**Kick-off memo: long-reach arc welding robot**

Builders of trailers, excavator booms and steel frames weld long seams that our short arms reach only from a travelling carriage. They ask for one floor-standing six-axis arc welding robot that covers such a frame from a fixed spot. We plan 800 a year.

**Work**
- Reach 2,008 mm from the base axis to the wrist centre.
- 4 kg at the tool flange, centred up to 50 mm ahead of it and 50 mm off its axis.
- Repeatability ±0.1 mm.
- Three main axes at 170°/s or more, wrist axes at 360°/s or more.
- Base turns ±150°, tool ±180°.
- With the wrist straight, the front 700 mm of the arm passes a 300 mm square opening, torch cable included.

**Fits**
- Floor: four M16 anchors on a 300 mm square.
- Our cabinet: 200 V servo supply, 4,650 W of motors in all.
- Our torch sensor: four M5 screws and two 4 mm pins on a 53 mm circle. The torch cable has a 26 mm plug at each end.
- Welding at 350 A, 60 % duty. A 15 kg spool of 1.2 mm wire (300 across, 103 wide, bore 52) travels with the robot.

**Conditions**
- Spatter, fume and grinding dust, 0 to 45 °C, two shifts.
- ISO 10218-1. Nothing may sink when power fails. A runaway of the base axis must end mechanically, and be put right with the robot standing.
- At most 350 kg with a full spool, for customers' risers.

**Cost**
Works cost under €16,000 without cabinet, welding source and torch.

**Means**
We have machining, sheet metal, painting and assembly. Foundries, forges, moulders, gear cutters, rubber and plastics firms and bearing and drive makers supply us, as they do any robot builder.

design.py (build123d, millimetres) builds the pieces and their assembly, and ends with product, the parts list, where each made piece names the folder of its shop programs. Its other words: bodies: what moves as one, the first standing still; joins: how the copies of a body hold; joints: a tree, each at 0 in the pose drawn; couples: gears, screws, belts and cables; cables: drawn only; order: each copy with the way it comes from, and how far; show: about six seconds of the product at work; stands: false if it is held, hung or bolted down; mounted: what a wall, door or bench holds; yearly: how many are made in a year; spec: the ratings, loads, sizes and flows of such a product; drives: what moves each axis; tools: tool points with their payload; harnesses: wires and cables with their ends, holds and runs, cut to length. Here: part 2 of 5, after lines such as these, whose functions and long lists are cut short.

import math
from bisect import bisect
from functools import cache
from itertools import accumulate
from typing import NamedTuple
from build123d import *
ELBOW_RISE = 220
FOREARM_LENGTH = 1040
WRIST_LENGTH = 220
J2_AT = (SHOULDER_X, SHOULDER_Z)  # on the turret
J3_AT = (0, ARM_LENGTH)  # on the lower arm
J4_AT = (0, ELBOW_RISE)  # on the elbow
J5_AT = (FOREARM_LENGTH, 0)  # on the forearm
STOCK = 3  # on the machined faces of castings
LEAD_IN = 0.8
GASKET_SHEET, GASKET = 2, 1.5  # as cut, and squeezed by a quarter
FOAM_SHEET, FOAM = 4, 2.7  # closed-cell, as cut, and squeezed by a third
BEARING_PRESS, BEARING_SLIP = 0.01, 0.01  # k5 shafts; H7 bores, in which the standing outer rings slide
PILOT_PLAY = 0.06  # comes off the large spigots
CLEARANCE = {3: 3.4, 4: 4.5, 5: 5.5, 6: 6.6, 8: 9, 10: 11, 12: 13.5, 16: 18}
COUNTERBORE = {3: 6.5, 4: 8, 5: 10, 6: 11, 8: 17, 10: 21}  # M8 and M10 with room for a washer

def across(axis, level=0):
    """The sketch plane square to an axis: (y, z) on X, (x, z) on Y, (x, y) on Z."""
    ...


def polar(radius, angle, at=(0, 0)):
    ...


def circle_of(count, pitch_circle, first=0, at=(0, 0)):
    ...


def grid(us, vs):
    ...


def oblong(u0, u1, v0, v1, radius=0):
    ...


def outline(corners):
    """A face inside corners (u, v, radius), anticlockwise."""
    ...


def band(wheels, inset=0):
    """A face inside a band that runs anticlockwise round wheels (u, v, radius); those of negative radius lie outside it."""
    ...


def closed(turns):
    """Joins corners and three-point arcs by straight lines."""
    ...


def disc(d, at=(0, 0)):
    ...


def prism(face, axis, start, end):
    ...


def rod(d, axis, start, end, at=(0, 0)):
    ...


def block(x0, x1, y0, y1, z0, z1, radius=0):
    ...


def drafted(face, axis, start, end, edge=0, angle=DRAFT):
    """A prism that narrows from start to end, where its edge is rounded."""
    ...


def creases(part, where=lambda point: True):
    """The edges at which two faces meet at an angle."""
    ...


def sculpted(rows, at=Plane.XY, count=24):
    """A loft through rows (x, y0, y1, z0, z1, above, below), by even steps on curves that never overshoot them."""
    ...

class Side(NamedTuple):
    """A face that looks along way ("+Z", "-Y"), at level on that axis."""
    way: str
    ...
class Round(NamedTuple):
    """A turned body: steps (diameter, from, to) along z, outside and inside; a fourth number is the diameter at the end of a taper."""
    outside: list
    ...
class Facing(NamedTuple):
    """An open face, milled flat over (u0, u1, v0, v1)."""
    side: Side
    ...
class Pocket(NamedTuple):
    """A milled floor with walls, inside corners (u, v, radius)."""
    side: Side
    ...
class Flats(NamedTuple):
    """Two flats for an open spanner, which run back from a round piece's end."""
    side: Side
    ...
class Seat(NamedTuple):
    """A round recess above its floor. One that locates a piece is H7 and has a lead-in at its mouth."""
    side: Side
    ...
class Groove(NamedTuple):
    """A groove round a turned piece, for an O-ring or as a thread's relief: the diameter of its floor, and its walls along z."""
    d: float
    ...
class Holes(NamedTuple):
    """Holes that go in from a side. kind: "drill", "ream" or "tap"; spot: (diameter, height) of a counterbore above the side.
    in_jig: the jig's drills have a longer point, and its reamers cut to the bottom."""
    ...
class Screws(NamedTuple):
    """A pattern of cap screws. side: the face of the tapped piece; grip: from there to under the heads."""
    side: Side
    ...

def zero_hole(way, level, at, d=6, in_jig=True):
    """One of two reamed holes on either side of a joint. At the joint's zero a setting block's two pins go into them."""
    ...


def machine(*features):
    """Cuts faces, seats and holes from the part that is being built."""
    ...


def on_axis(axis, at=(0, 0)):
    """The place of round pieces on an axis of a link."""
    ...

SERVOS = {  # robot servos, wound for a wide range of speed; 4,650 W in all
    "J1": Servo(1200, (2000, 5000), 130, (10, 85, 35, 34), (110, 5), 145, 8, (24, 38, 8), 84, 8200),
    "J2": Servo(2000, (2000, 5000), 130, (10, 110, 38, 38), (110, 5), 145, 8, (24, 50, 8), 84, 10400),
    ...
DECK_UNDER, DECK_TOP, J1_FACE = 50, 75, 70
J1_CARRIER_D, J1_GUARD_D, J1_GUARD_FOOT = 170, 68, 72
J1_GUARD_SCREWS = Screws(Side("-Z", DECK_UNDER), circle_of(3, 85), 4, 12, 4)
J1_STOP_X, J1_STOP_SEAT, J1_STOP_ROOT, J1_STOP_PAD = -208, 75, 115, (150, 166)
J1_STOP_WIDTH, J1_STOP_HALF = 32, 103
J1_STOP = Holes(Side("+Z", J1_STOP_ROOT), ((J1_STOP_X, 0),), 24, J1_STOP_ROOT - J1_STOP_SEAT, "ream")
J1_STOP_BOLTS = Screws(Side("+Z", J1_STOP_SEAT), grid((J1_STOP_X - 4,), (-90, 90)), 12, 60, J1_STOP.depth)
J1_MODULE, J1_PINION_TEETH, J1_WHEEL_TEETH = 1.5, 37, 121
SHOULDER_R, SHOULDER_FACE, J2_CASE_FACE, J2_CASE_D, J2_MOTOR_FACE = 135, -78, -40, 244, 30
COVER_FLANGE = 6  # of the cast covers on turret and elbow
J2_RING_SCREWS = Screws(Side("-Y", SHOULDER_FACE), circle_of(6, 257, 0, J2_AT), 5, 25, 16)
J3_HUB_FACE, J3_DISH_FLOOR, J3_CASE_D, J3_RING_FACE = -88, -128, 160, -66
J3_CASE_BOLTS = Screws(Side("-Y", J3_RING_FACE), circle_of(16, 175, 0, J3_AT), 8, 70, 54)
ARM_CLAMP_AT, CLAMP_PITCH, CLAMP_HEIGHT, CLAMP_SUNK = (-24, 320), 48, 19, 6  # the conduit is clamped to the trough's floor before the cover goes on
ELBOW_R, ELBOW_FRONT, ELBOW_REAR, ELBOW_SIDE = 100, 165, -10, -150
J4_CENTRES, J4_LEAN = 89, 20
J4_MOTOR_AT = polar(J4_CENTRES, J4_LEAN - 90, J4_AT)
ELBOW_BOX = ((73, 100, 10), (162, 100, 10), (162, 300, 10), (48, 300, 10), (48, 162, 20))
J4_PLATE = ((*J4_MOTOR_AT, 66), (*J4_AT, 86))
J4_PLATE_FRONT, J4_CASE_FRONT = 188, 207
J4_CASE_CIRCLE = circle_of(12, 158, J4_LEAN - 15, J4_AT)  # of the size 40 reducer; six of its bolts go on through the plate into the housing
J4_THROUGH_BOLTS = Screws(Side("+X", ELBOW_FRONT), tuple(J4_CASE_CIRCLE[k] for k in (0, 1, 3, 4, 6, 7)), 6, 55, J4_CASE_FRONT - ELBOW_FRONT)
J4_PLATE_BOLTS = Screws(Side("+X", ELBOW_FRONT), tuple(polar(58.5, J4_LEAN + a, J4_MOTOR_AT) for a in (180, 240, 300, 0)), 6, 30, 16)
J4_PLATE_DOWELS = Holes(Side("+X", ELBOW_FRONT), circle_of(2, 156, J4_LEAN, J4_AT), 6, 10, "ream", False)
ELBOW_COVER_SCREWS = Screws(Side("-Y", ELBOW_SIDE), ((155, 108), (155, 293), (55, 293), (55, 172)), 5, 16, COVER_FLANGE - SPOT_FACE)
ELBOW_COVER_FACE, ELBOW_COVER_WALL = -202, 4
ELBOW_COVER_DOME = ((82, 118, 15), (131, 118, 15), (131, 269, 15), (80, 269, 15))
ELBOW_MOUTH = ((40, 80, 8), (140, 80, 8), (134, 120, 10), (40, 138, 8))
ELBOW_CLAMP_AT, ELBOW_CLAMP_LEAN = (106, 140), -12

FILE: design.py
ELBOW_CLAMP_HOLES = Holes(Side("-Y", ELBOW_COVER_FACE), circle_of(2, CLAMP_PITCH, ELBOW_CLAMP_LEAN, ELBOW_CLAMP_AT), CLEARANCE[5], ELBOW_COVER_WALL)
ELBOW_BLANK = Screws(Side("-Y", ELBOW_COVER_FACE), ((121, 269),), 4, 6, 0)  # it closes the thread for a cable guide
ELBOW_COVER_CUTS = [Facing(Side("+Y", ELBOW_SIDE), (44, 166, 96, 304)), ELBOW_COVER_SCREWS.spot_faces(16)]
ELBOW_COVER_JIG = [ELBOW_COVER_SCREWS.clear(), ELBOW_CLAMP_HOLES, ELBOW_BLANK.tapped(wall=ELBOW_COVER_WALL)]


@cache
def elbow_cover_skin():
    with BuildPart() as skin:
        add(drafted(outline(ELBOW_BOX), "Y", ELBOW_SIDE + 2, ELBOW_SIDE - COVER_FLANGE, 0, 2))
        add(drafted(band(ELBOW_COVER_DOME), "Y", ELBOW_SIDE, ELBOW_COVER_FACE, 6, 1))
    return skin.part


def elbow_cover_rooms():
    """The inside, and the conduit's mouth."""
    ends = ELBOW_SIDE + 3, ELBOW_COVER_FACE + ELBOW_COVER_WALL
    return drafted(band(ELBOW_COVER_DOME, ELBOW_COVER_WALL), "Y", *ends, 2, 1), drafted(outline(ELBOW_MOUTH), "Y", ends[0], ELBOW_COVER_FACE - 1, 0, 2)


def make_elbow_cover():
    with BuildPart() as cover:
        add(elbow_cover_skin())
        add(elbow_cover_rooms(), mode=Mode.SUBTRACT)
        machine(*ELBOW_COVER_CUTS, *ELBOW_COVER_JIG)
    return cover.part


J4_CASE_D, J4_PILOT_D, J4_PILOT_END = 170, 140, 183.5  # strain wave unit of size 40, with its 46 bore
J4_MOTOR_FACE, J4_MOTOR_PLATE = 132, 5
J4_CASE_SCREWS = Screws(Side("+X", J4_PLATE_FRONT), tuple(p for p in J4_CASE_CIRCLE if p not in J4_THROUGH_BOLTS.points), 6, 30, J4_CASE_FRONT - J4_PLATE_FRONT)
# The belt is set from outside. The motor's plate stands on two spacers, which slide behind the drive plate: a jack screw in the rim draws them
# away from the axis by a third post, and two screws on the front, beside the collar, lock them
J4_TRAVEL, J4_POST_D, J4_POST_DROP, J4_JACK_X = 3, 12, 40, 174
J4_SPACERS_AT, J4_POST_AT = circle_of(2, 84, J4_LEAN, J4_MOTOR_AT), polar(J4_POST_DROP, J4_LEAN - 90, J4_MOTOR_AT)
J4_SPACER_SCREWS = Screws(Side("-X", J4_MOTOR_FACE + J4_MOTOR_PLATE), (*J4_SPACERS_AT, J4_POST_AT), 6, 14, J4_MOTOR_PLATE)
J4_LOCK_SCREWS = Screws(Side("+X", ELBOW_FRONT), J4_SPACERS_AT, 6, 35, J4_PLATE_FRONT - ELBOW_FRONT)
J4_LOCK_WASHER = (6.4, 17, 3)  # thick enough to bridge the wide hole
LEANING = Rot(J4_LEAN, 0, 0)  # in this frame the motor lies straight below the axis
J4_LEANING_AT = polar(ELBOW_RISE, 90 - J4_LEAN)
J4_JACK = Screws(Side("-Z", J4_LEANING_AT[1] - J4_CENTRES - J4_POST_DROP - J4_POST_D / 2), ((J4_JACK_X, J4_LEANING_AT[0]),), 5, 25, 14)
J4_JACK_HOLE = J4_JACK.clear(sunk=7)
J4_PLATE_HOLES = J4_PLATE_BOLTS.clear(sunk=7)
J4_PLATE_CUTS = [
    Facing(Side("-X", ELBOW_FRONT), (-88, 98, 68, 308)),
    *J4_PLATE_DOWELS.hole_and_slot(10), Holes(Side("-X", J4_JACK_X + 7), (J4_POST_AT,), J4_POST_D, 0, spot=(J4_POST_D + J4_TRAVEL, 17)),
    *(Holes(Side("-X", ELBOW_FRONT), points, d, J4_LOCK_SCREWS.grip) for points, d in ((J4_SPACERS_AT, J4_LOCK_SCREWS.size + J4_TRAVEL), (J4_THROUGH_BOLTS.points, CLEARANCE[6]))),
    Facing(Side("+X", J4_PLATE_FRONT), (-88, 98, 68, 308)),
    Seat(Side("+X", J4_PILOT_END - 0.5), J4_PILOT_D, J4_PLATE_FRONT - J4_PILOT_END + 0.5, J4_AT),
    J4_PLATE_HOLES, J4_CASE_SCREWS.tapped(),
]
J4_ZERO_ASIDE = 8
J4_PLATE_ZERO = zero_hole("+Z", ELBOW_RISE + J4_PLATE[1][2], (175, J4_ZERO_ASIDE))


@cache
def j4_plate_skin():
    with BuildPart() as skin:
        add(drafted(band(J4_PLATE), "X", ELBOW_FRONT - 2, J4_PLATE_FRONT + 2, 3, 1))
        add(drafted(disc(86, J4_AT), "X", J4_PLATE_FRONT + 3, ELBOW_FRONT - 3, 0, 2), mode=Mode.SUBTRACT)
    return skin.part


def make_j4_drive_plate():
    with BuildPart() as plate:
        add(j4_plate_skin())
        machine(*J4_PLATE_CUTS, J4_PLATE_ZERO)
        add(LEANING * J4_JACK_HOLE.rooms()[0], mode=Mode.SUBTRACT)
    return plate.part


# ---------------------------------------------------------------- forearm
COLLAR_D, TUBE_REAR, TUBE_FRONT, TUBE_FLANGE = 172, 250, 625, 12
TUBE_SPIGOT_D, TUBE_THROAT, BEAM_SPIGOT_D = 140, 116, 84
TUBE_ROWS = [(TUBE_REAR + 6, -72, 72, -72, 72, 2, 2), (400, -68, 68, -67, 67, 2.3, 2.3), (530, -64, 64, -62, 62, 2.3, 2.3), (TUBE_FRONT - 6, -60, 60, -59, 59, 2, 2)]
ROOT_TOP, ROOT_BOTTOM, ROOT_LEFT = 62, -95, 62
BEAM_FACE, BEAM_FLOOR, BEAM_INNER, BEAM_WALL, BOSS_R = -80, -66, -56, 9, 50

COLLAR_SCREWS = Screws(Side("+X", TUBE_REAR), circle_of(8, 158, 22.5), 6, 20, TUBE_FLANGE - 2)
BEAM_SCREWS = Screws(Side("-X", TUBE_FRONT), ((-56, 48), (-70, 0), (-68, -45), (50, -50), (-55, -83), (30, -82)), 6, 22, TUBE_FLANGE - 2)
COLLAR_DOWEL = Holes(Side("+X", TUBE_REAR), ((0, 79),), 5, 7, "ream", False)  # clocks the tube on the hub
BEAM_DOWEL = Holes(Side("-X", TUBE_FRONT), ((-12, -72),), 5, 7, "ream", False)  # clocks the beam on the tube
TUBE_BAND, TUBE_BAND_HALF = ((300, -71), (585, -62.5), (585, -45), (300, -45)), 27  # the flat band along the tube's side, from above
TUBE_MOUNTS = Holes(Side("-Y", TUBE_BAND[0][1]), grid((320, 455), (-21, 21)), 5, 17, "tap")
TUBE_CUTS = [
    Facing(Side("-X", TUBE_REAR), (-88, 88, -88, 88)),
    Seat(Side("-X", TUBE_REAR + 4), TUBE_SPIGOT_D, 4),
    Holes(Side("-X", TUBE_REAR), COLLAR_SCREWS.points, CLEARANCE[6], TUBE_FLANGE - 2),
    *(dowel._replace(side=dowel.side.reverse(), depth=TUBE_FLANGE - 2, through=True) for dowel in (COLLAR_DOWEL, BEAM_DOWEL)),
    Facing(Side("+X", TUBE_FRONT), (-82, 64, -97, 64)),
    Seat(Side("+X", TUBE_FRONT - 5), BEAM_SPIGOT_D, 5),
    Holes(Side("+X", TUBE_FRONT), BEAM_SCREWS.points, CLEARANCE[6], TUBE_FLANGE - 2),
]
TUBE_JIG = [TUBE_MOUNTS]


@cache
def tube_skin():
    with BuildPart() as skin:
        add(sculpted(TUBE_ROWS, Plane.XZ, 12))
        add(drafted(outline(oblong(TUBE_BAND[0][0], TUBE_BAND[1][0], -TUBE_BAND_HALF, TUBE_BAND_HALF, 8)), "Y", -48, -75) & prism(outline(TUBE_BAND), "Z", -40, 40))
        add(rod(COLLAR_D, "X", TUBE_REAR - STOCK, TUBE_REAR + COLLAR_SCREWS.grip))
        add(prism(outline(((BEAM_FACE, ROOT_BOTTOM + 2, 8), (0, ROOT_BOTTOM), (ROOT_LEFT, ROOT_BOTTOM + 2, 20), (ROOT_LEFT, ROOT_TOP - 2, 50), (0, ROOT_TOP), (BEAM_FACE, ROOT_TOP - 2, 8))),
                  "X", TUBE_FRONT - BEAM_SCREWS.grip, TUBE_FRONT + STOCK))
    return skin.part


@cache
def tube_rooms():
    bore = Round([(TUBE_THROAT, TUBE_REAR - 4, TUBE_REAR + 12), (TUBE_THROAT, TUBE_REAR + 12, TUBE_REAR + 30, 130), (130, TUBE_REAR + 30, TUBE_FRONT - 35, 108),
                  (108, TUBE_FRONT - 35, TUBE_FRONT - 12, BEAM_SPIGOT_D - 8), (BEAM_SPIGOT_D - 8, TUBE_FRONT - 12, TUBE_FRONT + 4)], chamfer=0)
    return (on_axis("X") * bore.body(),)


def make_forearm_tube():
    with BuildPart() as tube:
        add(tube_skin())
        add(tube_rooms(), mode=Mode.SUBTRACT)
        machine(*TUBE_CUTS, *TUBE_JIG)
    return tube.part


BEAM_NOSE = ((712, ROOT_BOTTOM + 40, 40), (850, -147, -100), (*J5_AT, BOSS_R), (880, 247, -200), (735, ROOT_TOP - 100, 100))
BEAM_OUTLINE = ((TUBE_FRONT + 18, ROOT_BOTTOM + 18, 18), *BEAM_NOSE, (TUBE_FRONT + 18, ROOT_TOP - 18, 18))
ROOT_PLAN = ((560, -90), (1100, -90), (1100, BEAM_INNER), (812, BEAM_INNER, 60), (728, ROOT_LEFT, 50), (560, ROOT_LEFT))
ROOT_SECTION = ((-100, ROOT_BOTTOM - 1), (ROOT_LEFT + 1, ROOT_BOTTOM - 1, 28), (ROOT_LEFT + 1, ROOT_TOP + 1, 56), (-100, ROOT_TOP + 1))
ROOT_HOLLOW_SIDE = ((700, -82), (720, -82, 30), (782, -55, 6), (782, -36, 6), (700, -36))
ROOT_HOLLOW_PLAN = ((690, -50), (794, -50, 6), (727, 44, 10), (690, 44))
J5_MOTOR_AT, J5_IDLER_AT, J5_CASE_D, J5_CASE_FACE = (692, -58), (776, -47), 80, -60

J5_CASE_SCREWS = Screws(Side("-Y", J5_CASE_FACE), circle_of(8, 71, 22.5, J5_AT), 3, 12, J5_CASE_FACE - BEAM_FLOOR)
J5_PLATE_SCREWS = Screws(Side("-Y", BEAM_FLOOR), ((682, -20), (712, -20), (730, -50)), 4, 12, 4)
BEAM_COVER_SCREWS = Screws(Side("-Y", BEAM_FACE), ((648, 56), (760, 54), (648, -89), (760, -72), (990, 44), (990, -44), (1085, 0)), 4, 25, 17)
IDLER_D = 30  # the least for the back of a 5M belt; 8,300 rpm at J5's full speed
J5_IDLER_HOLE = Holes(Side("-Y", BEAM_FLOOR - 6), (J5_IDLER_AT,), 6, 12, "tap", False)
ROOT_BLANKS = Screws(Side("+Z", ROOT_TOP - 1.4), grid((690, 730), (0,)), 5, 8, 0)  # they close the threads for a cable guide
BEAM_POSTS = Holes(Side("-Y", BEAM_FLOOR), ((700, 36), (850, 28), (970, -9)), 4, 10, "tap", spot=(10, 3))
TRAY_POST = 20  # the J6 wires lie in a coil round J5, on a tray over the pulley
TRAY_POSTS = Holes(Side("-Y", BEAM_FLOOR), grid((990,), (3, -15)), 4, 6.5, "tap", False, (10, 3))
TRAY_SCREWS = Screws(TRAY_POSTS.side.lifted(TRAY_POST), TRAY_POSTS.points, 4, 6, 1.5)
ROOT_OPEN_TAPS = BEAM_SCREWS._replace(points=BEAM_SCREWS.points[1:3]).tapped(wall=19)  # these two go through into the belt case
ROOT_BLIND_TAPS = BEAM_SCREWS._replace(points=tuple(p for p in BEAM_SCREWS.points if p not in ROOT_OPEN_TAPS.points)).tapped()
ROOT_POST = Holes(Side("-Y", 47), ((651, -42),), 4, 9, "tap", False)
BEAM_CUTS = [
    Facing(Side("-Y", BEAM_FACE), (TUBE_FRONT - 5, 1092, ROOT_BOTTOM - 2, ROOT_TOP + 2)),
    Seat(Side("-Y", BEAM_FLOOR), 79, 4, J5_AT, False),
    Pocket(Side("-Y", BEAM_FLOOR), ((664, -82, 9), (719, -82, 9), (742, -62, 9), (742, -9, 9), (664, -9, 9)), 4),
    Seat(J5_IDLER_HOLE.side, IDLER_D + 4, J5_IDLER_HOLE.side.level - BEAM_FACE, J5_IDLER_AT, False),
    J5_CASE_SCREWS.clear(), J5_PLATE_SCREWS.tapped(), BEAM_COVER_SCREWS.tapped(), J5_IDLER_HOLE,
    BEAM_POSTS._replace(points=BEAM_POSTS.points[1:]), BEAM_POSTS._replace(points=BEAM_POSTS.points[:1], through=False), TRAY_POSTS,
    Seat(Side("+Y", J5_CASE_FACE), J5_CASE_D, BEAM_INNER - J5_CASE_FACE, J5_AT),
    Seat(Side("+Y", BEAM_FLOOR - 1), 56, 7, J5_AT, False),
    Facing(Side("-X", TUBE_FRONT), (BEAM_FACE - 4, ROOT_LEFT + 2, ROOT_BOTTOM - 2, ROOT_TOP + 2)),
    Seat(Side("-X", TUBE_FRONT + 5), BEAM_SPIGOT_D, 5),
    ROOT_OPEN_TAPS, ROOT_BLIND_TAPS, BEAM_DOWEL,
]
BEAM_JIG = [ROOT_POST, ROOT_BLANKS.tapped(wall=19), zero_hole("+Z", BOSS_R, (FOREARM_LENGTH, -70), 4)]


@cache
def beam_skin():
    with BuildPart() as skin:
        add(drafted(band(((580, ROOT_BOTTOM + 18, 18), *BEAM_NOSE, (580, ROOT_TOP - 18, 18))), "Y", BEAM_FACE - 2, 70, 0, 1))
        split(bisect_by=across("X", TUBE_FRONT - STOCK))
        add(prism(outline(ROOT_PLAN), "Z", -120, 120), mode=Mode.INTERSECT)
        fillet(creases(skin.part, lambda p: p.Y > BEAM_FACE and p.X > TUBE_FRONT), 7)
        add(prism(outline(ROOT_SECTION), "X", 560, 1100), mode=Mode.INTERSECT)
        add(drafted(band(BEAM_OUTLINE, BEAM_WALL + 1), "Y", BEAM_FACE - 3, BEAM_FLOOR - 1, 2, 2) - block(600, TUBE_FRONT + 17, -100, 0, -120, 120)
            - drafted(disc(15, J5_IDLER_AT), "Y", BEAM_FLOOR, BEAM_FLOOR - 8, 0, 3), mode=Mode.SUBTRACT)
    return skin.part


@cache
def beam_rooms():
    """The torch cable's passage, the J5 motor's pocket under it, and the hollow ahead of that, which keeps the walls even."""
    with BuildPart() as room:
        loft([across("X", x) * disc(d, (0, z)) for x, d, z in ((TUBE_FRONT - 4, BEAM_SPIGOT_D - 8, 0), (TUBE_FRONT + 8, BEAM_SPIGOT_D - 8, 0), (666, 72, 4), (830, 80, 18))], ruled=True)
        add(prism(outline(((644, -82, 6), (717, -82, 6), (717, -36, 6), (668, -36, 4), (668, -10, 6), (644, -10, 6))), "Y", BEAM_FLOOR - 2, ROOT_POST.side.level))
        add(prism(outline(ROOT_HOLLOW_SIDE), "Y", BEAM_FLOOR, ROOT_LEFT) & prism(outline(ROOT_HOLLOW_PLAN), "Z", ROOT_BOTTOM, 0))
    return (room.part,)


def make_wrist_beam():
    with BuildPart() as beam:
        add(beam_skin())
        add(beam_rooms(), mode=Mode.SUBTRACT)
        machine(*BEAM_CUTS, *BEAM_JIG)
    return beam.part


BEAM_COVER_FACE, BEAM_COVER_WALL, PANEL_FACE = -110, 4, -114
HATCH = (832, 938, -31, 31)
HATCH_SCREWS = Screws(Side("-Y", PANEL_FACE), grid((840, 930), (-25, 25)), 4, 8, 1.5)
BEAM_COVER_HOLES = BEAM_COVER_SCREWS.clear()._replace(spot=(13, 14))
BEAM_COVER_PLUGS = Holes(Side("-Y", BEAM_COVER_FACE), grid((978,), (-12, 12)), 4, BEAM_COVER_WALL, "tap")
BEAM_COVER_CUTS = [Facing(Side("+Y", BEAM_FACE), (TUBE_FRONT - 2, 1092, ROOT_BOTTOM - 2, ROOT_TOP + 2)), BEAM_COVER_HOLES, HATCH_SCREWS.tapped(wall=8), BEAM_COVER_PLUGS]


@cache
def beam_cover_skin():
    with BuildPart() as skin:
        add(drafted(band(BEAM_OUTLINE), "Y", BEAM_FACE + 2, BEAM_COVER_FACE, 14, 2))
        add(drafted(outline(oblong(TUBE_FRONT + 20, HATCH[1] + 4, HATCH[2] - 3, HATCH[3] + 3, 8)), "Y", BEAM_COVER_FACE + 2, PANEL_FACE, 0, 25))
    return skin.part


def beam_cover_rooms():
    """The inside, less the screws' bosses; the back of the raised panel; the hatch."""
    inside = drafted(band(BEAM_OUTLINE, BEAM_COVER_WALL), "Y", BEAM_FACE + 3, BEAM_COVER_FACE + BEAM_COVER_WALL, 10, 2)
    return (inside - [drafted(disc(19, p), "Y", BEAM_COVER_FACE, BEAM_FACE + 4, 0, 2) for p in BEAM_COVER_SCREWS.points],
            drafted(outline(oblong(TUBE_FRONT + 22, HATCH[0], -32, 32, 14)), "Y", BEAM_COVER_FACE + 6, PANEL_FACE + BEAM_COVER_WALL, 0, 45),
            drafted(outline(oblong(HATCH[0] + 16, HATCH[1] - 16, -21, 21, 8)), "Y", BEAM_FACE, PANEL_FACE - 1, 0, 2))


def make_beam_cover():
    with BuildPart() as cover:
        add(beam_cover_skin())
        add(beam_cover_rooms(), mode=Mode.SUBTRACT)
        machine(*BEAM_COVER_CUTS)
    return cover.part


# ---------------------------------------------------------------- wrist body
WRIST_OUTER, WRIST_INNER, WRIST_CAP_FACE, WRIST_CHANNEL = -54, -27, -18, -31
WRIST_OUTLINE = ((0, 0, 48), (176, -46, 12), (176, 18, 12))
J5_FACE, J5_OUTPUT_D = -38, 60
J6_MODULE, J6_PINION_TEETH, J6_WHEEL_TEETH = 1, 51, 85
J6_MOTOR_AT = (0, -J6_MODULE * (J6_PINION_TEETH + J6_WHEEL_TEETH) / 2)
# The J6 drive floats in its seat. With the flange clamped in its bearing and turned to the tightest place of the mesh,
# a jack screw sets the drive in until there is no play, and its four screws lock it
J6_THINNING, J6_SET_IN, J6_FLOAT = 0.04, 0.1, 0.2  # of each gear's teeth; as drawn; at most
J6_SET_AT = (0, J6_MOTOR_AT[1] + J6_SET_IN)
RING_R, RING_REAR, HEAD_REAR, HEAD_FRONT, HEAD_BOTTOM, J6_CASE_FACE, J6_CASE_D = 57, 176, 158, 210, -105, 180, 54
# The flange runs in one preloaded crossed-roller bearing, clamped on both rings, in the same casting as the drive
J6_BEARING, J6_BEARING_REAR, J6_BEARING_FRONT = (45, 70, 10), 184, 194
J6_CLAMP_D, J6_CLAMP_GAP = 89.8, 0.2  # the clamp ring bears on the outer ring alone
J6_REAR_SEAL, J6_REAR_SEAL_AT, J6_FRONT_SEAL = (50, 58, 4), 179, (65, 76, 4)
HEAD_OUTLINE = ((0, 0, RING_R), (-25, -92, 14), (25, -92, 14))
MOTOR_BOX, MOTOR_BOX_TOP, MOTOR_BOX_FACE, MOTOR_COVER_BOTTOM = (42, HEAD_REAR, WRIST_OUTER, 34), -36, -60, -100
WRIST_CAP = ((0, 0, 39), (34, -54, -20), (72, -21, 13.5))

J5_OUTPUT_SCREWS = Screws(Side("+Y", J5_FACE), circle_of(8, 48, 2.5), 4, 14, WRIST_CHANNEL - J5_FACE)
J5_GUARD_SCREWS = Screws(Side("+Y", WRIST_CHANNEL - 2.5), circle_of(2, 30, 70), 3, 6, 2.5)
WRIST_CAP_SCREWS = Screws(Side("+Y", WRIST_CAP_FACE), (polar(34.5, 100), polar(34.5, 220), (75, -12)), 3, 8, 1.5)
J6_CASE_SCREWS = Screws(Side("+X", J6_CASE_FACE), circle_of(4, 64, 45, J6_MOTOR_AT), 4, 14, 6)
J6_CLAMP_SCREWS = Screws(Side("+X", J6_BEARING_FRONT - J6_CLAMP_GAP), circle_of(6, 79), 3, 10, 3 + J6_CLAMP_GAP)
GEAR_COVER_SCREWS = Screws(Side("+X", HEAD_FRONT), (polar(51, 45), polar(51, 135), *grid((-44, 44), (-30,)), *grid((-34.5, 34.5), (-84,))), 4, 12, 4)
GEAR_COVER_DOWELS = Holes(Side("+X", HEAD_FRONT), circle_of(2, 102), 4, 7, "ream", False)
MOTOR_COVER_SCREWS = Screws(Side("-Z", MOTOR_BOX_FACE), ((140, -46), (80, 28)), 3, 30, 24)
WRIST_POST = Holes(Side("+Y", WRIST_CHANNEL), ((44, -8),), 3, 6.5, "tap", False)
J6_JACK = Holes(Side("-Z", HEAD_BOTTOM), ((166, 0),), 5, 11, "tap")
J6_CASE_RING = (49, 3)  # bore and cord of the O-ring that seals the floating seat, thick enough to follow the float
J6_CASE_GROOVE = (49.6, 175, 3.9)  # floor, station and width
WRIST_BLANKS = Screws(Side("-Y", WRIST_OUTER + 0.5), grid((165, 179), (-36, 16)), 4, 6, 0)  # they close the threads for a cable guide
WRIST_CUTS = [
    Facing(Side("+X", HEAD_FRONT), (-60, 60, -108, 60)),
    Seat(J6_CLAMP_SCREWS.side, J6_CLAMP_D + 0.4, HEAD_FRONT - J6_CLAMP_SCREWS.side.level, fit=False),
    Pocket(Side("+X", J6_CASE_FACE), oblong(-29, 29, J6_MOTOR_AT[1] - 29, J6_MOTOR_AT[1] + 29, 6.5), HEAD_FRONT - J6_CASE_FACE),
    Seat(Side("+X", J6_BEARING_REAR), J6_BEARING[1] + BEARING_SLIP, J6_BEARING[2] - J6_CLAMP_GAP),
    Seat(Side("+X", J6_REAR_SEAL_AT), J6_REAR_SEAL[1], J6_BEARING_REAR - J6_REAR_SEAL_AT),
    Seat(Side("+X", HEAD_REAR - 2), J6_CASE_D + 2 * J6_FLOAT, J6_CASE_FACE - HEAD_REAR + 2, J6_MOTOR_AT),
    J6_CASE_SCREWS.tapped(), J6_CLAMP_SCREWS.tapped(), GEAR_COVER_SCREWS.tapped(), GEAR_COVER_DOWELS,
    Seat(Side("-Y", J5_FACE - 4), J5_CASE_D + 2, 13, fit=False),
    Seat(Side("-Y", J5_FACE), J5_OUTPUT_D, 4),
    Holes(Side("-Y", J5_FACE), ((0, 0),), 20, 10, "ream"),
    Pocket(Side("+Y", WRIST_CAP_FACE), ((-52, -52, 9), (36, -52, 9), (36, -35, 1), (100, -35, 9), (100, 52, 9), (-52, 52, 9))),
    Seat(Side("+Y", WRIST_CHANNEL), 59, WRIST_CAP_FACE - WRIST_CHANNEL, fit=False),
    Seat(J5_GUARD_SCREWS.side, 39, J5_GUARD_SCREWS.grip, fit=False),
    J5_OUTPUT_SCREWS.clear(), WRIST_BLANKS.tapped()._replace(spot=(COUNTERBORE[4], 4)),
]
WRIST_JIG = [WRIST_CAP_SCREWS.tapped(), MOTOR_COVER_SCREWS.tapped(), J5_GUARD_SCREWS.tapped(wall=J5_GUARD_SCREWS.side.level - J5_FACE), WRIST_POST, J6_JACK,
             zero_hole("+Z", WRIST_OUTLINE[0][2], (0, -37), 4), zero_hole("+Y", RING_R, (184, 0), 4)]


@cache
def wrist_skin():
    with BuildPart() as skin:
        add(drafted(band(WRIST_OUTLINE), "Y", WRIST_INNER, WRIST_OUTER, 3))
        fillet(skin.faces().sort_by(Axis.Y)[-1].edges(), 6)
        add(drafted(band(WRIST_CAP), "Y", WRIST_INNER - 1, WRIST_CAP_FACE + 2))
        add(block(MOTOR_BOX[0], HEAD_REAR + 10, *MOTOR_BOX[2:], MOTOR_BOX_FACE, MOTOR_BOX_TOP, 6))
        add(block(MOTOR_BOX[0] + 6, 82, WRIST_INNER - 1, WRIST_CAP_FACE - 2, MOTOR_BOX_TOP - 1, MOTOR_BOX_TOP + 10))  # closes the wire way between cap and box
        add(prism(band(HEAD_OUTLINE), "X", RING_REAR, HEAD_FRONT + 2))
        add(prism(outline(oblong(-38, 38, HEAD_BOTTOM, MOTOR_BOX_TOP + 2, 14)), "X", HEAD_REAR, RING_REAR))
        add(prism(outline(oblong(WRIST_OUTER, 0, MOTOR_COVER_BOTTOM, MOTOR_BOX_TOP, 11)), "X", HEAD_REAR, HEAD_REAR + 4))  # closes the motor cover's end
    return skin.part


@cache
def wrist_rooms():
    """The J6 motor's room and the wire way to it from the hub; the ring's bore."""
    with BuildPart() as room:
        add(block(MOTOR_BOX[0] + 10, HEAD_REAR, WRIST_OUTER + 5, 23, MOTOR_BOX_FACE - 1, MOTOR_BOX_TOP - 6, 4) - block(132, 170, -60, -36, -70, -30, 4))
        add(rod(J6_CASE_D - 4, "X", HEAD_REAR - 14, HEAD_FRONT + 3, J6_MOTOR_AT))
        add([rod(54, "Y", WRIST_CHANNEL + 2, WRIST_CAP_FACE + 3), rod(J5_CASE_D - 4, "Y", WRIST_OUTER - 1, J5_FACE - 6)])
        add(prism(band(((15, -5, 7), (72, -25, 7), (*WRIST_POST.points[0], 7))), "Y", WRIST_CHANNEL, WRIST_CAP_FACE + 3))
        add(block(56, 80, -46, WRIST_CHANNEL + 5, -50, -20, 5))
    return room.part, rod(53, "X", RING_REAR - 1, HEAD_FRONT + 3)


def make_wrist_body():
    with BuildPart() as wrist:
        add(wrist_skin())
        add(wrist_rooms(), mode=Mode.SUBTRACT)
        machine(*WRIST_CUTS, *WRIST_JIG)
    return wrist.part


MOTOR_COVER_WALL, MOTOR_COVER_RIM, MOTOR_COVER_END = 3.5, MOTOR_BOX_FACE - GASKET, HEAD_REAR - FOAM  # on a gasket, and against a foam seal
WRIST_SEALS = (MOTOR_BOX[0] + 1, MOTOR_BOX[1], MOTOR_BOX[2] + 1, MOTOR_BOX[3] - 1)  # set back in their seams

MOTOR_COVER_CUTS = [Facing(Side("+Z", MOTOR_COVER_RIM), (MOTOR_BOX[0] - 2, MOTOR_BOX[1] + 2, MOTOR_BOX[2] - 2, MOTOR_BOX[3] + 2)), MOTOR_COVER_SCREWS.clear(sunk=17)]


def motor_cover_body(inset):
    x0, x1, y0, y1 = MOTOR_BOX
    return drafted(outline(oblong(x0 + inset, x1 + 30, y0 + inset, y1 - inset, 14 - inset)), "Z", MOTOR_COVER_RIM + 1.5 + inset / 7, MOTOR_COVER_BOTTOM + inset, 12 - inset, 2)


@cache
def motor_cover_skin():
    with BuildPart() as skin:
        add(motor_cover_body(0))
        split(bisect_by=across("X", MOTOR_COVER_END), keep=Keep.BOTTOM)
    return skin.part


def motor_cover_rooms():
    return (motor_cover_body(MOTOR_COVER_WALL) - [drafted(disc(14, p), "Z", MOTOR_COVER_BOTTOM, MOTOR_BOX_FACE + 3, 0, 2) for p in MOTOR_COVER_SCREWS.points],)


def make_wrist_motor_cover():
    with BuildPart() as cover:
        add(motor_cover_skin())
        add(motor_cover_rooms(), mode=Mode.SUBTRACT)
        machine(*MOTOR_COVER_CUTS)
    return cover.part


def make_wrist_gasket():
    x0, x1, y0, y1 = WRIST_SEALS
    rim = outline(((x0, y0, 13), (x1, y0), (x1, y0 + 13), (131, y0 + 13, 3), (131, y0 + 6, 3), (x0 + 6, y0 + 6, 8), (x0 + 6, y1 - 10, 8), (x1, y1 - 10), (x1, y1), (x0, y1, 13)))
    return sheet(rim, MOTOR_COVER_SCREWS.side, GASKET_SHEET, MOTOR_COVER_SCREWS.clear())


def make_wrist_end_seal():
    """Glued to the motor cover's open end, it presses on the head."""
    (y0, y1), top, bottom, width = WRIST_SEALS[2:], MOTOR_BOX_FACE - GASKET_SHEET, MOTOR_COVER_BOTTOM + 0.5, MOTOR_COVER_WALL + 0.5
    strip = outline(((y0, top), (y0, bottom, 12), (y1, bottom, 12), (y1, top), (y1 - 5, top), (y1 - 5, bottom + width, 8), (y0 + 5, bottom + width, 8), (y0 + 5, top)))
    return sheet(strip, Side("+X", MOTOR_COVER_END), FOAM_SHEET)


GEAR_COVER_FRONT = 218.5  # it carries only the front seal. Its joint face is closed with flange sealant, which is not drawn
GEAR_COVER_CUTS = [
    Facing(Side("-X", HEAD_FRONT), (-60, 60, -108, 60)),
    *GEAR_COVER_DOWELS.hole_and_slot(4.5),
    Facing(Side("+X", GEAR_COVER_FRONT), (-60, 60, -108, 60)),
    Seat(Side("+X", GEAR_COVER_FRONT - J6_FRONT_SEAL[2]), *J6_FRONT_SEAL[1:]),
    GEAR_COVER_SCREWS.clear(sunk=5),
]


@cache
def gear_cover_skin():
    with BuildPart() as skin:
        add(drafted(band(HEAD_OUTLINE), "X", HEAD_FRONT - 2, GEAR_COVER_FRONT + 2, 3, 1))
        add(drafted(disc(71), "X", GEAR_COVER_FRONT + 3, HEAD_FRONT - 3, 0, 2), mode=Mode.SUBTRACT)
    return skin.part


def make_gear_cover():
    with BuildPart() as cover:
        add(gear_cover_skin())
        machine(*GEAR_COVER_CUTS)
    return cover.part


# ---------------------------------------------------------------- gears, pulleys and turned pieces
THINNING = 0.08  # of the teeth of a gear that runs ahead of a reducer


def toothed(module, teeth, backlash=THINNING, angle=math.radians(20)):
    """The outline of an involute spur gear, with a tooth on +x."""
    pitch, turns = module * teeth / 2, []
    base = pitch * math.cos(angle)

    def half(r):
        a = math.acos(min(base / r, 1))
        return math.degrees((math.pi * module / 2 - backlash) / (2 * pitch) + math.tan(angle) - angle - math.tan(a) + a)
    radii = pitch - 1.25 * module, pitch, pitch + module + 0.2
    for k in range(teeth):
        turns += [[Vector(polar(r, 360 * k / teeth + way * half(r))) for r in radii[::-way]] for way in (-1, 1)]
    return closed(turns)


def keyway_top(servo):
    return round(servo.shaft[0] / 2 + 0.4 * servo.shaft[2] + 0.1, 1)


def keyway(servo, start, end):
    return block(0, keyway_top(servo), -servo.shaft[2] / 2, servo.shaft[2] / 2, start, end)


def turned(shape, *features):
    """A round piece with its holes and flats."""
    with BuildPart() as piece:
        revolve(Plane.XZ * outline(shape.profile()), Axis.Z)
        machine(*features)
    return piece.part


CORD = 2  # O-rings, in grooves 1.5 or 1.6 deep


def ring_groove(bore, station, width=1.4 * CORD):
    return Groove(bore, station - width / 2, station + width / 2)


J1_TEETH = (159, 173)
J1_WHEEL = Round([(J1_MODULE * (J1_WHEEL_TEETH + 2), *J1_TEETH)], [(86, J1_TEETH[0], 167), (116, 167, J1_TEETH[1])])
J1_WHEEL_SCREWS = Screws(Side("+Z", J1_TEETH[0]), circle_of(6, 103), 5, 14, 8)
J1_PINION = Round([(J1_MODULE * (J1_PINION_TEETH + 2), J1_TEETH[0], J1_TEETH[1] + 1), (42, J1_TEETH[1] + 1, 192)], [(24, J1_TEETH[0], 192)])
J1_WASHER = Round([(36, J1_TEETH[0] - 4, J1_TEETH[0])], [(6.6, J1_TEETH[0] - 4, J1_TEETH[0])])
J1_GUARD = Round([(96, DECK_UNDER - 4, DECK_UNDER), (J1_GUARD_FOOT - PILOT_PLAY, DECK_UNDER, J1_FACE - 2), (J1_GUARD_D, J1_FACE - 2, 202)], [(63, DECK_UNDER - 4, 202)], 0.8)
J1_GUARD_RING = (J1_GUARD_FOOT - 3, 60)  # bore and station of its O-ring
J1_LINER = Round([(63.1, DECK_UNDER - 6, 202), (J1_GUARD_D - 0.4, 202, 207)], [(59, DECK_UNDER - 6, 202), (59, 202, 207, 64)], 0.6)  # the cables slide on it
J1_STOP_PIN = Round([(J1_STOP.d + 0.04, -J1_STOP.depth, J1_STOP_PAD[1] - J1_STOP_ROOT)], chamfer=1)


def make_j1_wheel():
    with BuildPart() as wheel:
        add(turned(J1_WHEEL, J1_WHEEL_SCREWS.clear()))
        add(prism(toothed(J1_MODULE, J1_WHEEL_TEETH), "Z", 150, 200), mode=Mode.INTERSECT)
    return wheel.part


def make_j1_pinion():
    with BuildPart() as pinion:
        add(turned(J1_PINION))
        add(prism(toothed(J1_MODULE, J1_PINION_TEETH), "Z", 150, 200), mode=Mode.INTERSECT)
        add(keyway(SERVOS["J1"], 150, 200), mode=Mode.SUBTRACT)
    return pinion.part


def make_pinion_washer():
    return turned(J1_WASHER)


def make_j1_guard_tube():
    return turned(J1_GUARD, ring_groove(*J1_GUARD_RING), J1_GUARD_SCREWS.clear())


def make_j1_liner():
    return turned(J1_LINER)


def make_j1_stop_bar():
    with BuildPart() as bar:
        add(block(J1_STOP_X - J1_STOP_WIDTH / 2, J1_STOP_X + J1_STOP_WIDTH / 2, -J1_STOP_HALF, J1_STOP_HALF, J1_STOP_SEAT, J1_STOP_ROOT))
        machine(J1_STOP, J1_STOP_BOLTS.clear())
    return bar.part


def make_j1_stop_pin():
    return turned(J1_STOP_PIN)


J2_RING = Round([(J2_CASE_D - 2 * PILOT_PLAY, 72.3, -SHOULDER_FACE), (2 * SHOULDER_R, -SHOULDER_FACE, 100)], [(210, 72.3, 86), (200, 86, 98), (186, 98, 100)], LEAD_IN)
J2_SPIGOT_RING = (J2_CASE_D - 3, 75.4)
J3_RING = Round([(196, 44, -J3_RING_FACE)], [(140, 44, 46), (155, 46, 59), (J3_CASE_D, 59, -J3_RING_FACE)], LEAD_IN)


def make_j2_seal_ring():
    return turned(J2_RING, ring_groove(*J2_SPIGOT_RING), J2_RING_SCREWS.about(J2_AT).clear(sunk=6))


def make_j3_seal_ring():
    return turned(J3_RING, J3_CASE_BOLTS.about(J3_AT).tapped(wall=22))


J4_HUB_REAR = J4_CASE_FRONT + 8  # clear of the heads of the reducer's bolts
J4_FACE, J4_OUTPUT_D, J4_WEB, J4_GUARD_D = 225, 140, 238, 44
J4_HUB = Round([(COLLAR_D, J4_HUB_REAR, TUBE_REAR), (TUBE_SPIGOT_D - 2 * PILOT_PLAY, TUBE_REAR, TUBE_REAR + 3.5)],
               [(J4_OUTPUT_D, J4_HUB_REAR, J4_FACE), (J4_GUARD_D, J4_FACE, J4_WEB), (TUBE_SPIGOT_D - 6, J4_WEB, TUBE_REAR + 3.5)], LEAD_IN)
J4_OUTPUT_SCREWS = Screws(Side("+X", J4_FACE), circle_of(8, 122), 6, 25, J4_WEB - J4_FACE)
J4_GUARD_SCREWS = Screws(Side("+X", J4_WEB), circle_of(3, 58), 4, 12, 4)
J4_GUARD = Round([(J4_GUARD_D - 0.1, 138, J4_WEB), (70, J4_WEB, J4_WEB + 4)], [(42, 138, 142, 40), (40, 142, J4_WEB), (40, J4_WEB, J4_WEB + 4, 46)], 0.8)
MARK_SCREWS = Screws(Side("-Y", -82), grid((-17, 17), (224, 243)), 4, 8, 3)
J4_HUB_CUTS = [J4_OUTPUT_SCREWS.about().clear(), J4_GUARD_SCREWS.about().tapped(wall=J4_WEB - J4_FACE), COLLAR_SCREWS.about().tapped(),
               COLLAR_DOWEL._replace(side=Side("+Z", TUBE_REAR), points=tuple((-z, y) for y, z in COLLAR_DOWEL.points)),
               Pocket(MARK_SCREWS.side, oblong(-42, 42, J4_HUB_REAR - 11, 264, 9), 5), MARK_SCREWS.tapped(), zero_hole("-X", -COLLAR_D / 2, (J4_ZERO_ASIDE, 228))]
J4_SPACER = Round([(16, J4_SPACER_SCREWS.side.level, ELBOW_FRONT)], [(5, J4_SPACER_SCREWS.side.level, ELBOW_FRONT)])
J4_SPACER_TAPS = [Holes(pattern.about().side, ((0, 0),), 6, 12, "tap") for pattern in (J4_SPACER_SCREWS, J4_LOCK_SCREWS)]
J4_POST = Round([(J4_POST_D, J4_SPACER_SCREWS.side.level, J4_JACK_X + 6)])
J4_POST_TAPS = [J4_SPACER_TAPS[0]._replace(through=False, in_jig=True), Holes(Side("-Y", -J4_POST_D / 2), ((0, J4_JACK_X),), J4_JACK.size, J4_POST_D, "tap")]
CENTRING_RING = Round([(BEAM_SPIGOT_D - PILOT_PLAY, TUBE_FRONT - 4.9, TUBE_FRONT + 5)], [(76, TUBE_FRONT - 4.9, TUBE_FRONT + 5)])


def make_j4_hub():
    return turned(J4_HUB, *J4_HUB_CUTS)


def make_j4_guard_tube():
    return turned(J4_GUARD, J4_GUARD_SCREWS.about().clear())


def make_j4_spacer():
    return turned(J4_SPACER, *J4_SPACER_TAPS)


def make_j4_jack_post():
    return turned(J4_POST, *J4_POST_TAPS)


def make_centring_ring():
    return turned(CENTRING_RING)


BELT_PITCH, BELT_WIDTH, BELT_BACK = 5, 9, 1.7  # HTD 5M
GROOVE_R, GROOVE_DEPTH, GROOVE_FLANK, GROOVE_TIP = 1.55, 2.15, 6, 0.5  # the H5M groove of ISO 13050: round floor, flared flanks, rounded tips
J4_TEETH, J5_TEETH = (30, 48), (28, 28)  # motor, reducer
J4_BELT_FROM, J5_BELT_FROM = 145, 74.5


def pulley_d(teeth):
    return round(teeth * BELT_PITCH / math.pi - 1.14, 2)


J4_PULLEY = Round([(pulley_d(J4_TEETH[1]), 144, 156)], [(46, 144, 154), (60, 154, 156)], 0.3)
J4_PULLEY_SCREWS = Screws(Side("-Z", 154), circle_of(6, 53), 3, 16, 10)
J5_PULLEY = Round([(37, 68.5, 74), (pulley_d(J5_TEETH[1]), 74, 84.5)], [(25, 68.5, 84.5)], 0.3)
J5_PULLEY_GRUB = Holes(Side("+X", J5_PULLEY.outside[0][0] / 2), ((0, 71.7),), 3, 6.2, "tap")  # in the hub, beside the belt's track
J5_GUARD = Round([(38, -WRIST_CHANNEL, -J5_GUARD_SCREWS.side.level), (19.9, -J5_GUARD_SCREWS.side.level, -J5_FACE), (16, -J5_FACE, 88.5)], [(13, -WRIST_CHANNEL, 88.5)], 0.4)


def groove_turns(teeth):
    """The three arcs of the groove on +x, each by three points: tip, floor and tip. Straight flanks join them."""
    rim, outward = pulley_d(teeth) / 2, 90 + GROOVE_FLANK
    foot = polar(GROOVE_R, outward, (rim - GROOVE_DEPTH + GROOVE_R, 0))
    top = polar((rim - GROOVE_TIP - polar(GROOVE_TIP, outward, foot)[0]) / math.cos(math.radians(GROOVE_FLANK)) - 0.04, GROOVE_FLANK, foot)
    tip = [top, *(polar(GROOVE_TIP, a, polar(GROOVE_TIP, outward, top)) for a in (-45, 0))]
    return [tip[::-1], [foot, (rim - GROOVE_DEPTH, 0), (foot[0], -foot[1])], [(u, -v) for u, v in tip]]


def grooves(teeth, start, end):
    turns = [[Vector(p) for p in turn] for turn in groove_turns(teeth)]
    groove = prism(closed([*turns, *([crest + Vector(1, 0)] for crest in (turns[-1][-1], turns[0][0]))]), "Z", start, end)
    return [Rot(0, 0, 360 * k / teeth) * groove for k in range(teeth)]


def make_j4_pulley():
    with BuildPart() as pulley:
        add(turned(J4_PULLEY, J4_PULLEY_SCREWS.clear()))
        add(grooves(J4_TEETH[1], 140, 160), mode=Mode.SUBTRACT)
    return pulley.part


def make_j5_pulley():
    with BuildPart() as pulley:
        add(turned(J5_PULLEY))
        add(grooves(J5_TEETH[1], 70, 90), mode=Mode.SUBTRACT)
        machine(J5_PULLEY_GRUB)
    return pulley.part


def make_j5_guard_tube():
    return turned(J5_GUARD, J5_GUARD_SCREWS.about().clear())


J6_TEETH, J6_FACE, TOOL_BORE = (201, 209), 191, 40
J6_PINION = Round([(32, J6_FACE, J6_TEETH[0]), (J6_MODULE * (J6_PINION_TEETH + 2), *J6_TEETH)], [(10, J6_FACE, J6_TEETH[1])], 0.3)
J6_PINION_SCREWS = Screws(Side("+Z", J6_FACE), circle_of(4, 22), 4, 20, 13.5)
J6_NUT_THREAD, J6_NUT_RELIEF = 44, Groove(42.6, J6_BEARING_REAR - 1.5, J6_BEARING_REAR + 0.5)  # M44 x 1, sealed by its thread locker
TOOL_FLANGE = Round([(J6_NUT_THREAD, RING_REAR, J6_NUT_RELIEF.end), (J6_BEARING[0] + BEARING_PRESS, J6_NUT_RELIEF.end, J6_BEARING_FRONT), (54, J6_BEARING_FRONT, J6_TEETH[0]),
                     (J6_MODULE * (J6_WHEEL_TEETH + 2), *J6_TEETH), (J6_FRONT_SEAL[0], J6_TEETH[1], WRIST_LENGTH)], [(TOOL_BORE, RING_REAR, WRIST_LENGTH)])
J6_NUT = Round([(J6_REAR_SEAL[0], RING_REAR, J6_BEARING_REAR)], [(J6_NUT_THREAD, RING_REAR, J6_BEARING_REAR)], 0.3)  # the rear seal runs on it
J6_NUT_SLOT = Pocket(Side("-Z", RING_REAR + 2), oblong(-32, 32, -4, 4, 3.6), 3)  # for a tube spanner
J6_CLAMP_RING = Round([(J6_CLAMP_D, J6_BEARING_FRONT, J6_BEARING_FRONT + 3)], [(61, J6_BEARING_FRONT, J6_BEARING_FRONT + 3)], 0.3)
J6_CLAMP_HOLES = J6_CLAMP_SCREWS.about().clear()
TOOL_SCREWS = Screws(Side("+Z", WRIST_LENGTH), circle_of(4, 53, 45), 5, 30, 21)
TOOL_DOWELS = Holes(Side("+Z", WRIST_LENGTH), circle_of(2, 53), 4, 7, "ream", False)


def make_j6_pinion():
    with BuildPart() as pinion:
        add(turned(J6_PINION, J6_PINION_SCREWS.clear(sunk=4.5)))
        add(prism(toothed(J6_MODULE, J6_PINION_TEETH, J6_THINNING), "Z", 180, 210), mode=Mode.INTERSECT)
    return pinion.part


def make_tool_flange():
    with BuildPart() as flange:
        add(turned(TOOL_FLANGE, TOOL_SCREWS.tapped(), TOOL_DOWELS))
        add(prism(toothed(J6_MODULE, J6_WHEEL_TEETH, J6_THINNING), "Z", 170, 230), mode=Mode.INTERSECT)
    return flange.part


def make_j6_bearing_nut():
    return turned(J6_NUT, J6_NUT_SLOT)


def make_j6_clamp_ring():
    return turned(J6_CLAMP_RING, J6_CLAMP_HOLES)


# ---------------------------------------------------------------- torch, about the J6 axis
# Two barriers keep the welding current from the robot: the sensor's insulating ball round the live socket, and the disc with its bushes and pins.
DISC_FRONT, SENSOR_FRONT, HOOD_SHOULDER, HOOD_FRONT, TORCH_OFFSET = 232, 324, 328, 345, -16
INSULATING_DISC = Round([(120, WRIST_LENGTH, DISC_FRONT)], [(TOOL_BORE, WRIST_LENGTH, DISC_FRONT)], 1)
HOOD_WALL, HOOD_D, HOOD_RIM_D, HOOD_RING = 2.5, 98, 118, 2
TORCH_HOOD_SCREWS = Screws(Side("+Z", DISC_FRONT), circle_of(3, 108, 90), 3, 12, 0.8 * HOOD_WALL + HOOD_RING)
SENSOR_FLANGE, SENSOR_END, BALL_AT, BALL_D, SENSOR_TILT = 239, 254, 243, 34, 8
TOOL_BUSH = Round([(7.5, DISC_FRONT - 4, SENSOR_FLANGE), (11, SENSOR_FLANGE, WRIST_LENGTH + TOOL_SCREWS.grip)], [(5.2, DISC_FRONT - 4, WRIST_LENGTH + TOOL_SCREWS.grip)], 0.2)
BUSH_HOLES = Holes(Side("+Z", DISC_FRONT), TOOL_SCREWS.points, 7.7, DISC_FRONT - WRIST_LENGTH)
TOOL_PIN = 24  # reaches from the flange through the disc into the sensor
# The torch cable has a central plug at each end, for current, gas, wire and the sensor's contact. A slit collar grips its pin all round;
# its key lies in the slit, and the pinch screw lies in a notch of the pin, so that even a slack plug neither turns nor comes out
PLUG_D, PLUG_PIN_D, PLUG_PIN, PASSAGE_D = 26, 14, 16, 9
PLUG_COLLAR_D, PLUG_COLLAR, SLIT = 28, 11, 2
CABLE_PLUG = Round([(PLUG_D - 4, -18, -15, PLUG_D), (PLUG_D, -15, -3), (PLUG_D, -3, 0, PLUG_D - 4), (PLUG_PIN_D - 0.04, 0, PLUG_PIN)], [(PASSAGE_D, -18, PLUG_PIN)])
PLUG_SCREW = Screws(Side("-X", SLIT / 2), ((8.2, 6),), 4, 16, 7.5)
PLUG_SCREW_HOLES = [PLUG_SCREW.clear(sunk=60), PLUG_SCREW.tapped(wall=12)]
TORCH_PLUG = Pos(0, 0, WRIST_LENGTH)
DISC_KEY_HOLE = Holes(Side("-X", -INSULATING_DISC.outside[0][0] / 2), tuple((u, WRIST_LENGTH + v) for u, v in PLUG_SCREW.points), COUNTERBORE[PLUG_SCREW.size], 45)
DISC_CUTS = [BUSH_HOLES, TORCH_HOOD_SCREWS.tapped(wall=DISC_FRONT - WRIST_LENGTH), Holes(Side("+Z", DISC_FRONT), TOOL_DOWELS.points, 4, DISC_FRONT - WRIST_LENGTH, "ream"),
             zero_hole("+X", INSULATING_DISC.outside[0][0] / 2, (0, (WRIST_LENGTH + DISC_FRONT) / 2), 4), DISC_KEY_HOLE]
NECK_D, NECK_WALL, NECK_START, NECK_RUN, NECK_RADIUS, NECK_BEND, NECK_END = 16, 3.5, 299, 56, 80, 45, 32
# The socket's nose is slit, and a pinch screw draws it shut round the neck: 3 kN press with 30 MPa and hold 15 N m
NOSE_D, NOSE_CLAMP, NOSE_LUG = 26, 14, 11
NECK_CLAMP = Screws(Side("+X", -SLIT / 2), ((TORCH_OFFSET + 12, SENSOR_FRONT - NOSE_CLAMP / 2),), 5, 20, NOSE_LUG + SLIT / 2)
NECK_CLAMP_TAP = NECK_CLAMP.tapped(wall=NOSE_LUG - SLIT / 2)
TORCH_HEAD = (Pos(0, TORCH_OFFSET + NECK_RADIUS, NECK_START + NECK_RUN) * Rot(-NECK_BEND, 0, 0) * Pos(0, -NECK_RADIUS, NECK_END))
NECK_FLAT = Pocket(Side("+X", NECK_D / 2 - 1.5), oblong(TORCH_OFFSET - 10, TORCH_OFFSET + 10, NECK_START - 6, NECK_START + 6, 4), 2)  # a flat in the socket clocks the neck by it
NECK_THREAD, LINER_D = 14, 4
TIP_HOLDER = Round([(10, -12, 0), (14, 0, 20), (12, 20, 44)], [(5, -12, 44)])  # M10 x 1 into the neck, M14 x 1 for the bush
HOLDER_RELIEFS = (Groove(8.5, -2, 0), Groove(12.5, 0, 4))
TIP_THREAD = Holes(Side("+Z", 44), ((0, 0),), 6, 11, "tap")
GAS_HOLES = Holes(Side("+X", 6), ((0, 26),), 2.5, 12)
CONTACT_TIP, TIP_RELIEF = Round([(6, 35, 44), (8, 44, 64), (8, 64, 72, 5)], [(2, 35, 58), (1.4, 58, 72)], 0.3), Groove(4.5, 42, 44)  # M6, for 1.2 mm wire
HOLDER_FLATS, TIP_FLATS = Flats(TIP_THREAD.side, 10, 10), Flats(Side("+Z", CONTACT_TIP.outside[-1][2]), 6, 15)  # under the nozzle
NOZZLE_BUSH, BUSH_RELIEF = Round([(22, 0, 3), (19, 3, 20)], [(13, 0, 20)], 0.4), Groove(17.5, 3, 5)  # M19 x 1 for the nozzle, which it insulates
BUSH_THREAD = Holes(Side("+Z", 20), ((0, 0),), 14, 20, "tap")
NOZZLE = Round([(22, 3, 55), (22, 55, 72, 18)], [(18, 3, 57), (18, 57, 69, 15), (15, 69, 72)], 0.3)
NOZZLE_THREAD = Holes(Side("-Z", 3), ((0, 0),), 19, 19, "tap")
WIRE_TIP = 87


def make_insulating_disc():
    return turned(INSULATING_DISC, *DISC_CUTS)


def hood_body(inset):
    """The rubber hood's outside, or with inset the room in it."""
    with BuildPart() as hood:
        add(drafted(disc(HOOD_D - 2 * inset), "Z", DISC_FRONT - inset / 2, 260 - inset, 7 - inset, 4))
        add(drafted(disc(68 - 2 * inset, (0, TORCH_OFFSET + 4)), "Z", 250, HOOD_SHOULDER - inset, 6 - inset, 3))
        add(drafted(disc(48 - 2 * inset, (0, TORCH_OFFSET)), "Z", HOOD_SHOULDER - 6, HOOD_FRONT - inset, 3.5 - inset, 22))
    return hood.part


@cache
def torch_hood_skin():
    with BuildPart() as hood:
        add(hood_body(0))
        add(drafted(disc(HOOD_RIM_D), "Z", DISC_FRONT, DISC_FRONT + HOOD_WALL, 0, 3))
        add(drafted(disc(45, (0, TORCH_OFFSET)), "Z", HOOD_SHOULDER - 4, HOOD_SHOULDER + 4, 1.5, 3))  # the bead round the nose
        machine(TORCH_HOOD_SCREWS.clear(), Holes(Side("+Z", HOOD_FRONT), ((0, TORCH_OFFSET),), NECK_D + 2, 4))
    return hood.part


def make_torch_hood():
    with BuildPart() as hood:
        add(torch_hood_skin())
        add(hood_body(HOOD_WALL), mode=Mode.SUBTRACT)
    return hood.part


def make_hood_ring():
    return sheet(disc(HOOD_RIM_D), TORCH_HOOD_SCREWS.side.lifted(TORCH_HOOD_SCREWS.grip - HOOD_RING), HOOD_RING, TORCH_HOOD_SCREWS.clear(), windows=[disc(HOOD_D + 0.5)])


def along_socket(face):
    """A section, led from the cable's plug to the neck by two equal arcs."""
    start, step = WRIST_LENGTH + PLUG_PIN, -TORCH_OFFSET
    radius = ((NECK_START - start) ** 2 + step ** 2) / (4 * step)
    bend = math.degrees(math.asin((NECK_START - start) / (2 * radius)))
    return [Solid.revolve(across("Z", start) * face, bend, Axis((0, -radius, start), (1, 0, 0))),
            Solid.revolve(Pos(0, TORCH_OFFSET, NECK_START) * face, bend, Axis((0, TORCH_OFFSET + radius, NECK_START), (1, 0, 0)))]


def along_neck(outside, bore, start=NECK_START, beyond=0):
    """A tube on the neck's middle line, from a station on its straight to so far beyond its end."""
    with BuildPart() as tube:
        with BuildSketch(across("Z", start)), Locations((0, TORCH_OFFSET)):
            Circle(outside / 2)
            Circle(bore / 2, mode=Mode.SUBTRACT)
        extrude(amount=NECK_START + NECK_RUN - start)
        revolve(tube.faces().sort_by(Axis.Z)[-1], Axis((0, TORCH_OFFSET + NECK_RADIUS, NECK_START + NECK_RUN), (-1, 0, 0)), NECK_BEND)
        add(TORCH_HEAD * Round([(outside, -NECK_END, beyond)], [(bore, -NECK_END, beyond)], 0).body())
    return tube.part


def make_torch_neck():
    with BuildPart() as neck:
        add(along_neck(NECK_D, NECK_D - 2 * NECK_WALL))
        add(TORCH_HEAD * rod(10, "Z", -NECK_THREAD, 0), mode=Mode.SUBTRACT)
        machine(NECK_FLAT)
    return neck.part


def make_neck_sleeve():
    return along_neck(NECK_D + 2, NECK_D - 0.3, SENSOR_FRONT)


def make_neck_liner():
    """Leads the wire from the cable's liner, which its funnelled head meets, to the contact tip; the gas passes round it and by the head's flats."""
    start, bore = WRIST_LENGTH + CABLE_PLUG.outside[0][1], 1.8
    with BuildPart() as liner:
        with BuildSketch(across("Z", start)):
            RegularPolygon(PASSAGE_D / 2 - 0.02, 4)
        extrude(amount=5)
        add(rod(LINER_D, "Z", start, WRIST_LENGTH + PLUG_PIN))
        add(Round([(LINER_D, start, start + 4, bore), (bore, start + 4, WRIST_LENGTH + PLUG_PIN)], chamfer=0).body(), mode=Mode.SUBTRACT)
        add([*along_socket((disc(LINER_D) - disc(bore)).face()), along_neck(LINER_D, bore, beyond=CONTACT_TIP.outside[0][1])])
    return liner.part


def make_tip_holder():
    return turned(TIP_HOLDER, *HOLDER_RELIEFS, TIP_THREAD, GAS_HOLES, HOLDER_FLATS)


def make_contact_tip():
    return turned(CONTACT_TIP, TIP_RELIEF, TIP_FLATS)


def make_nozzle_bush():
    return turned(NOZZLE_BUSH, BUSH_RELIEF, BUSH_THREAD)


def make_gas_nozzle():
    return turned(NOZZLE, NOZZLE_THREAD)
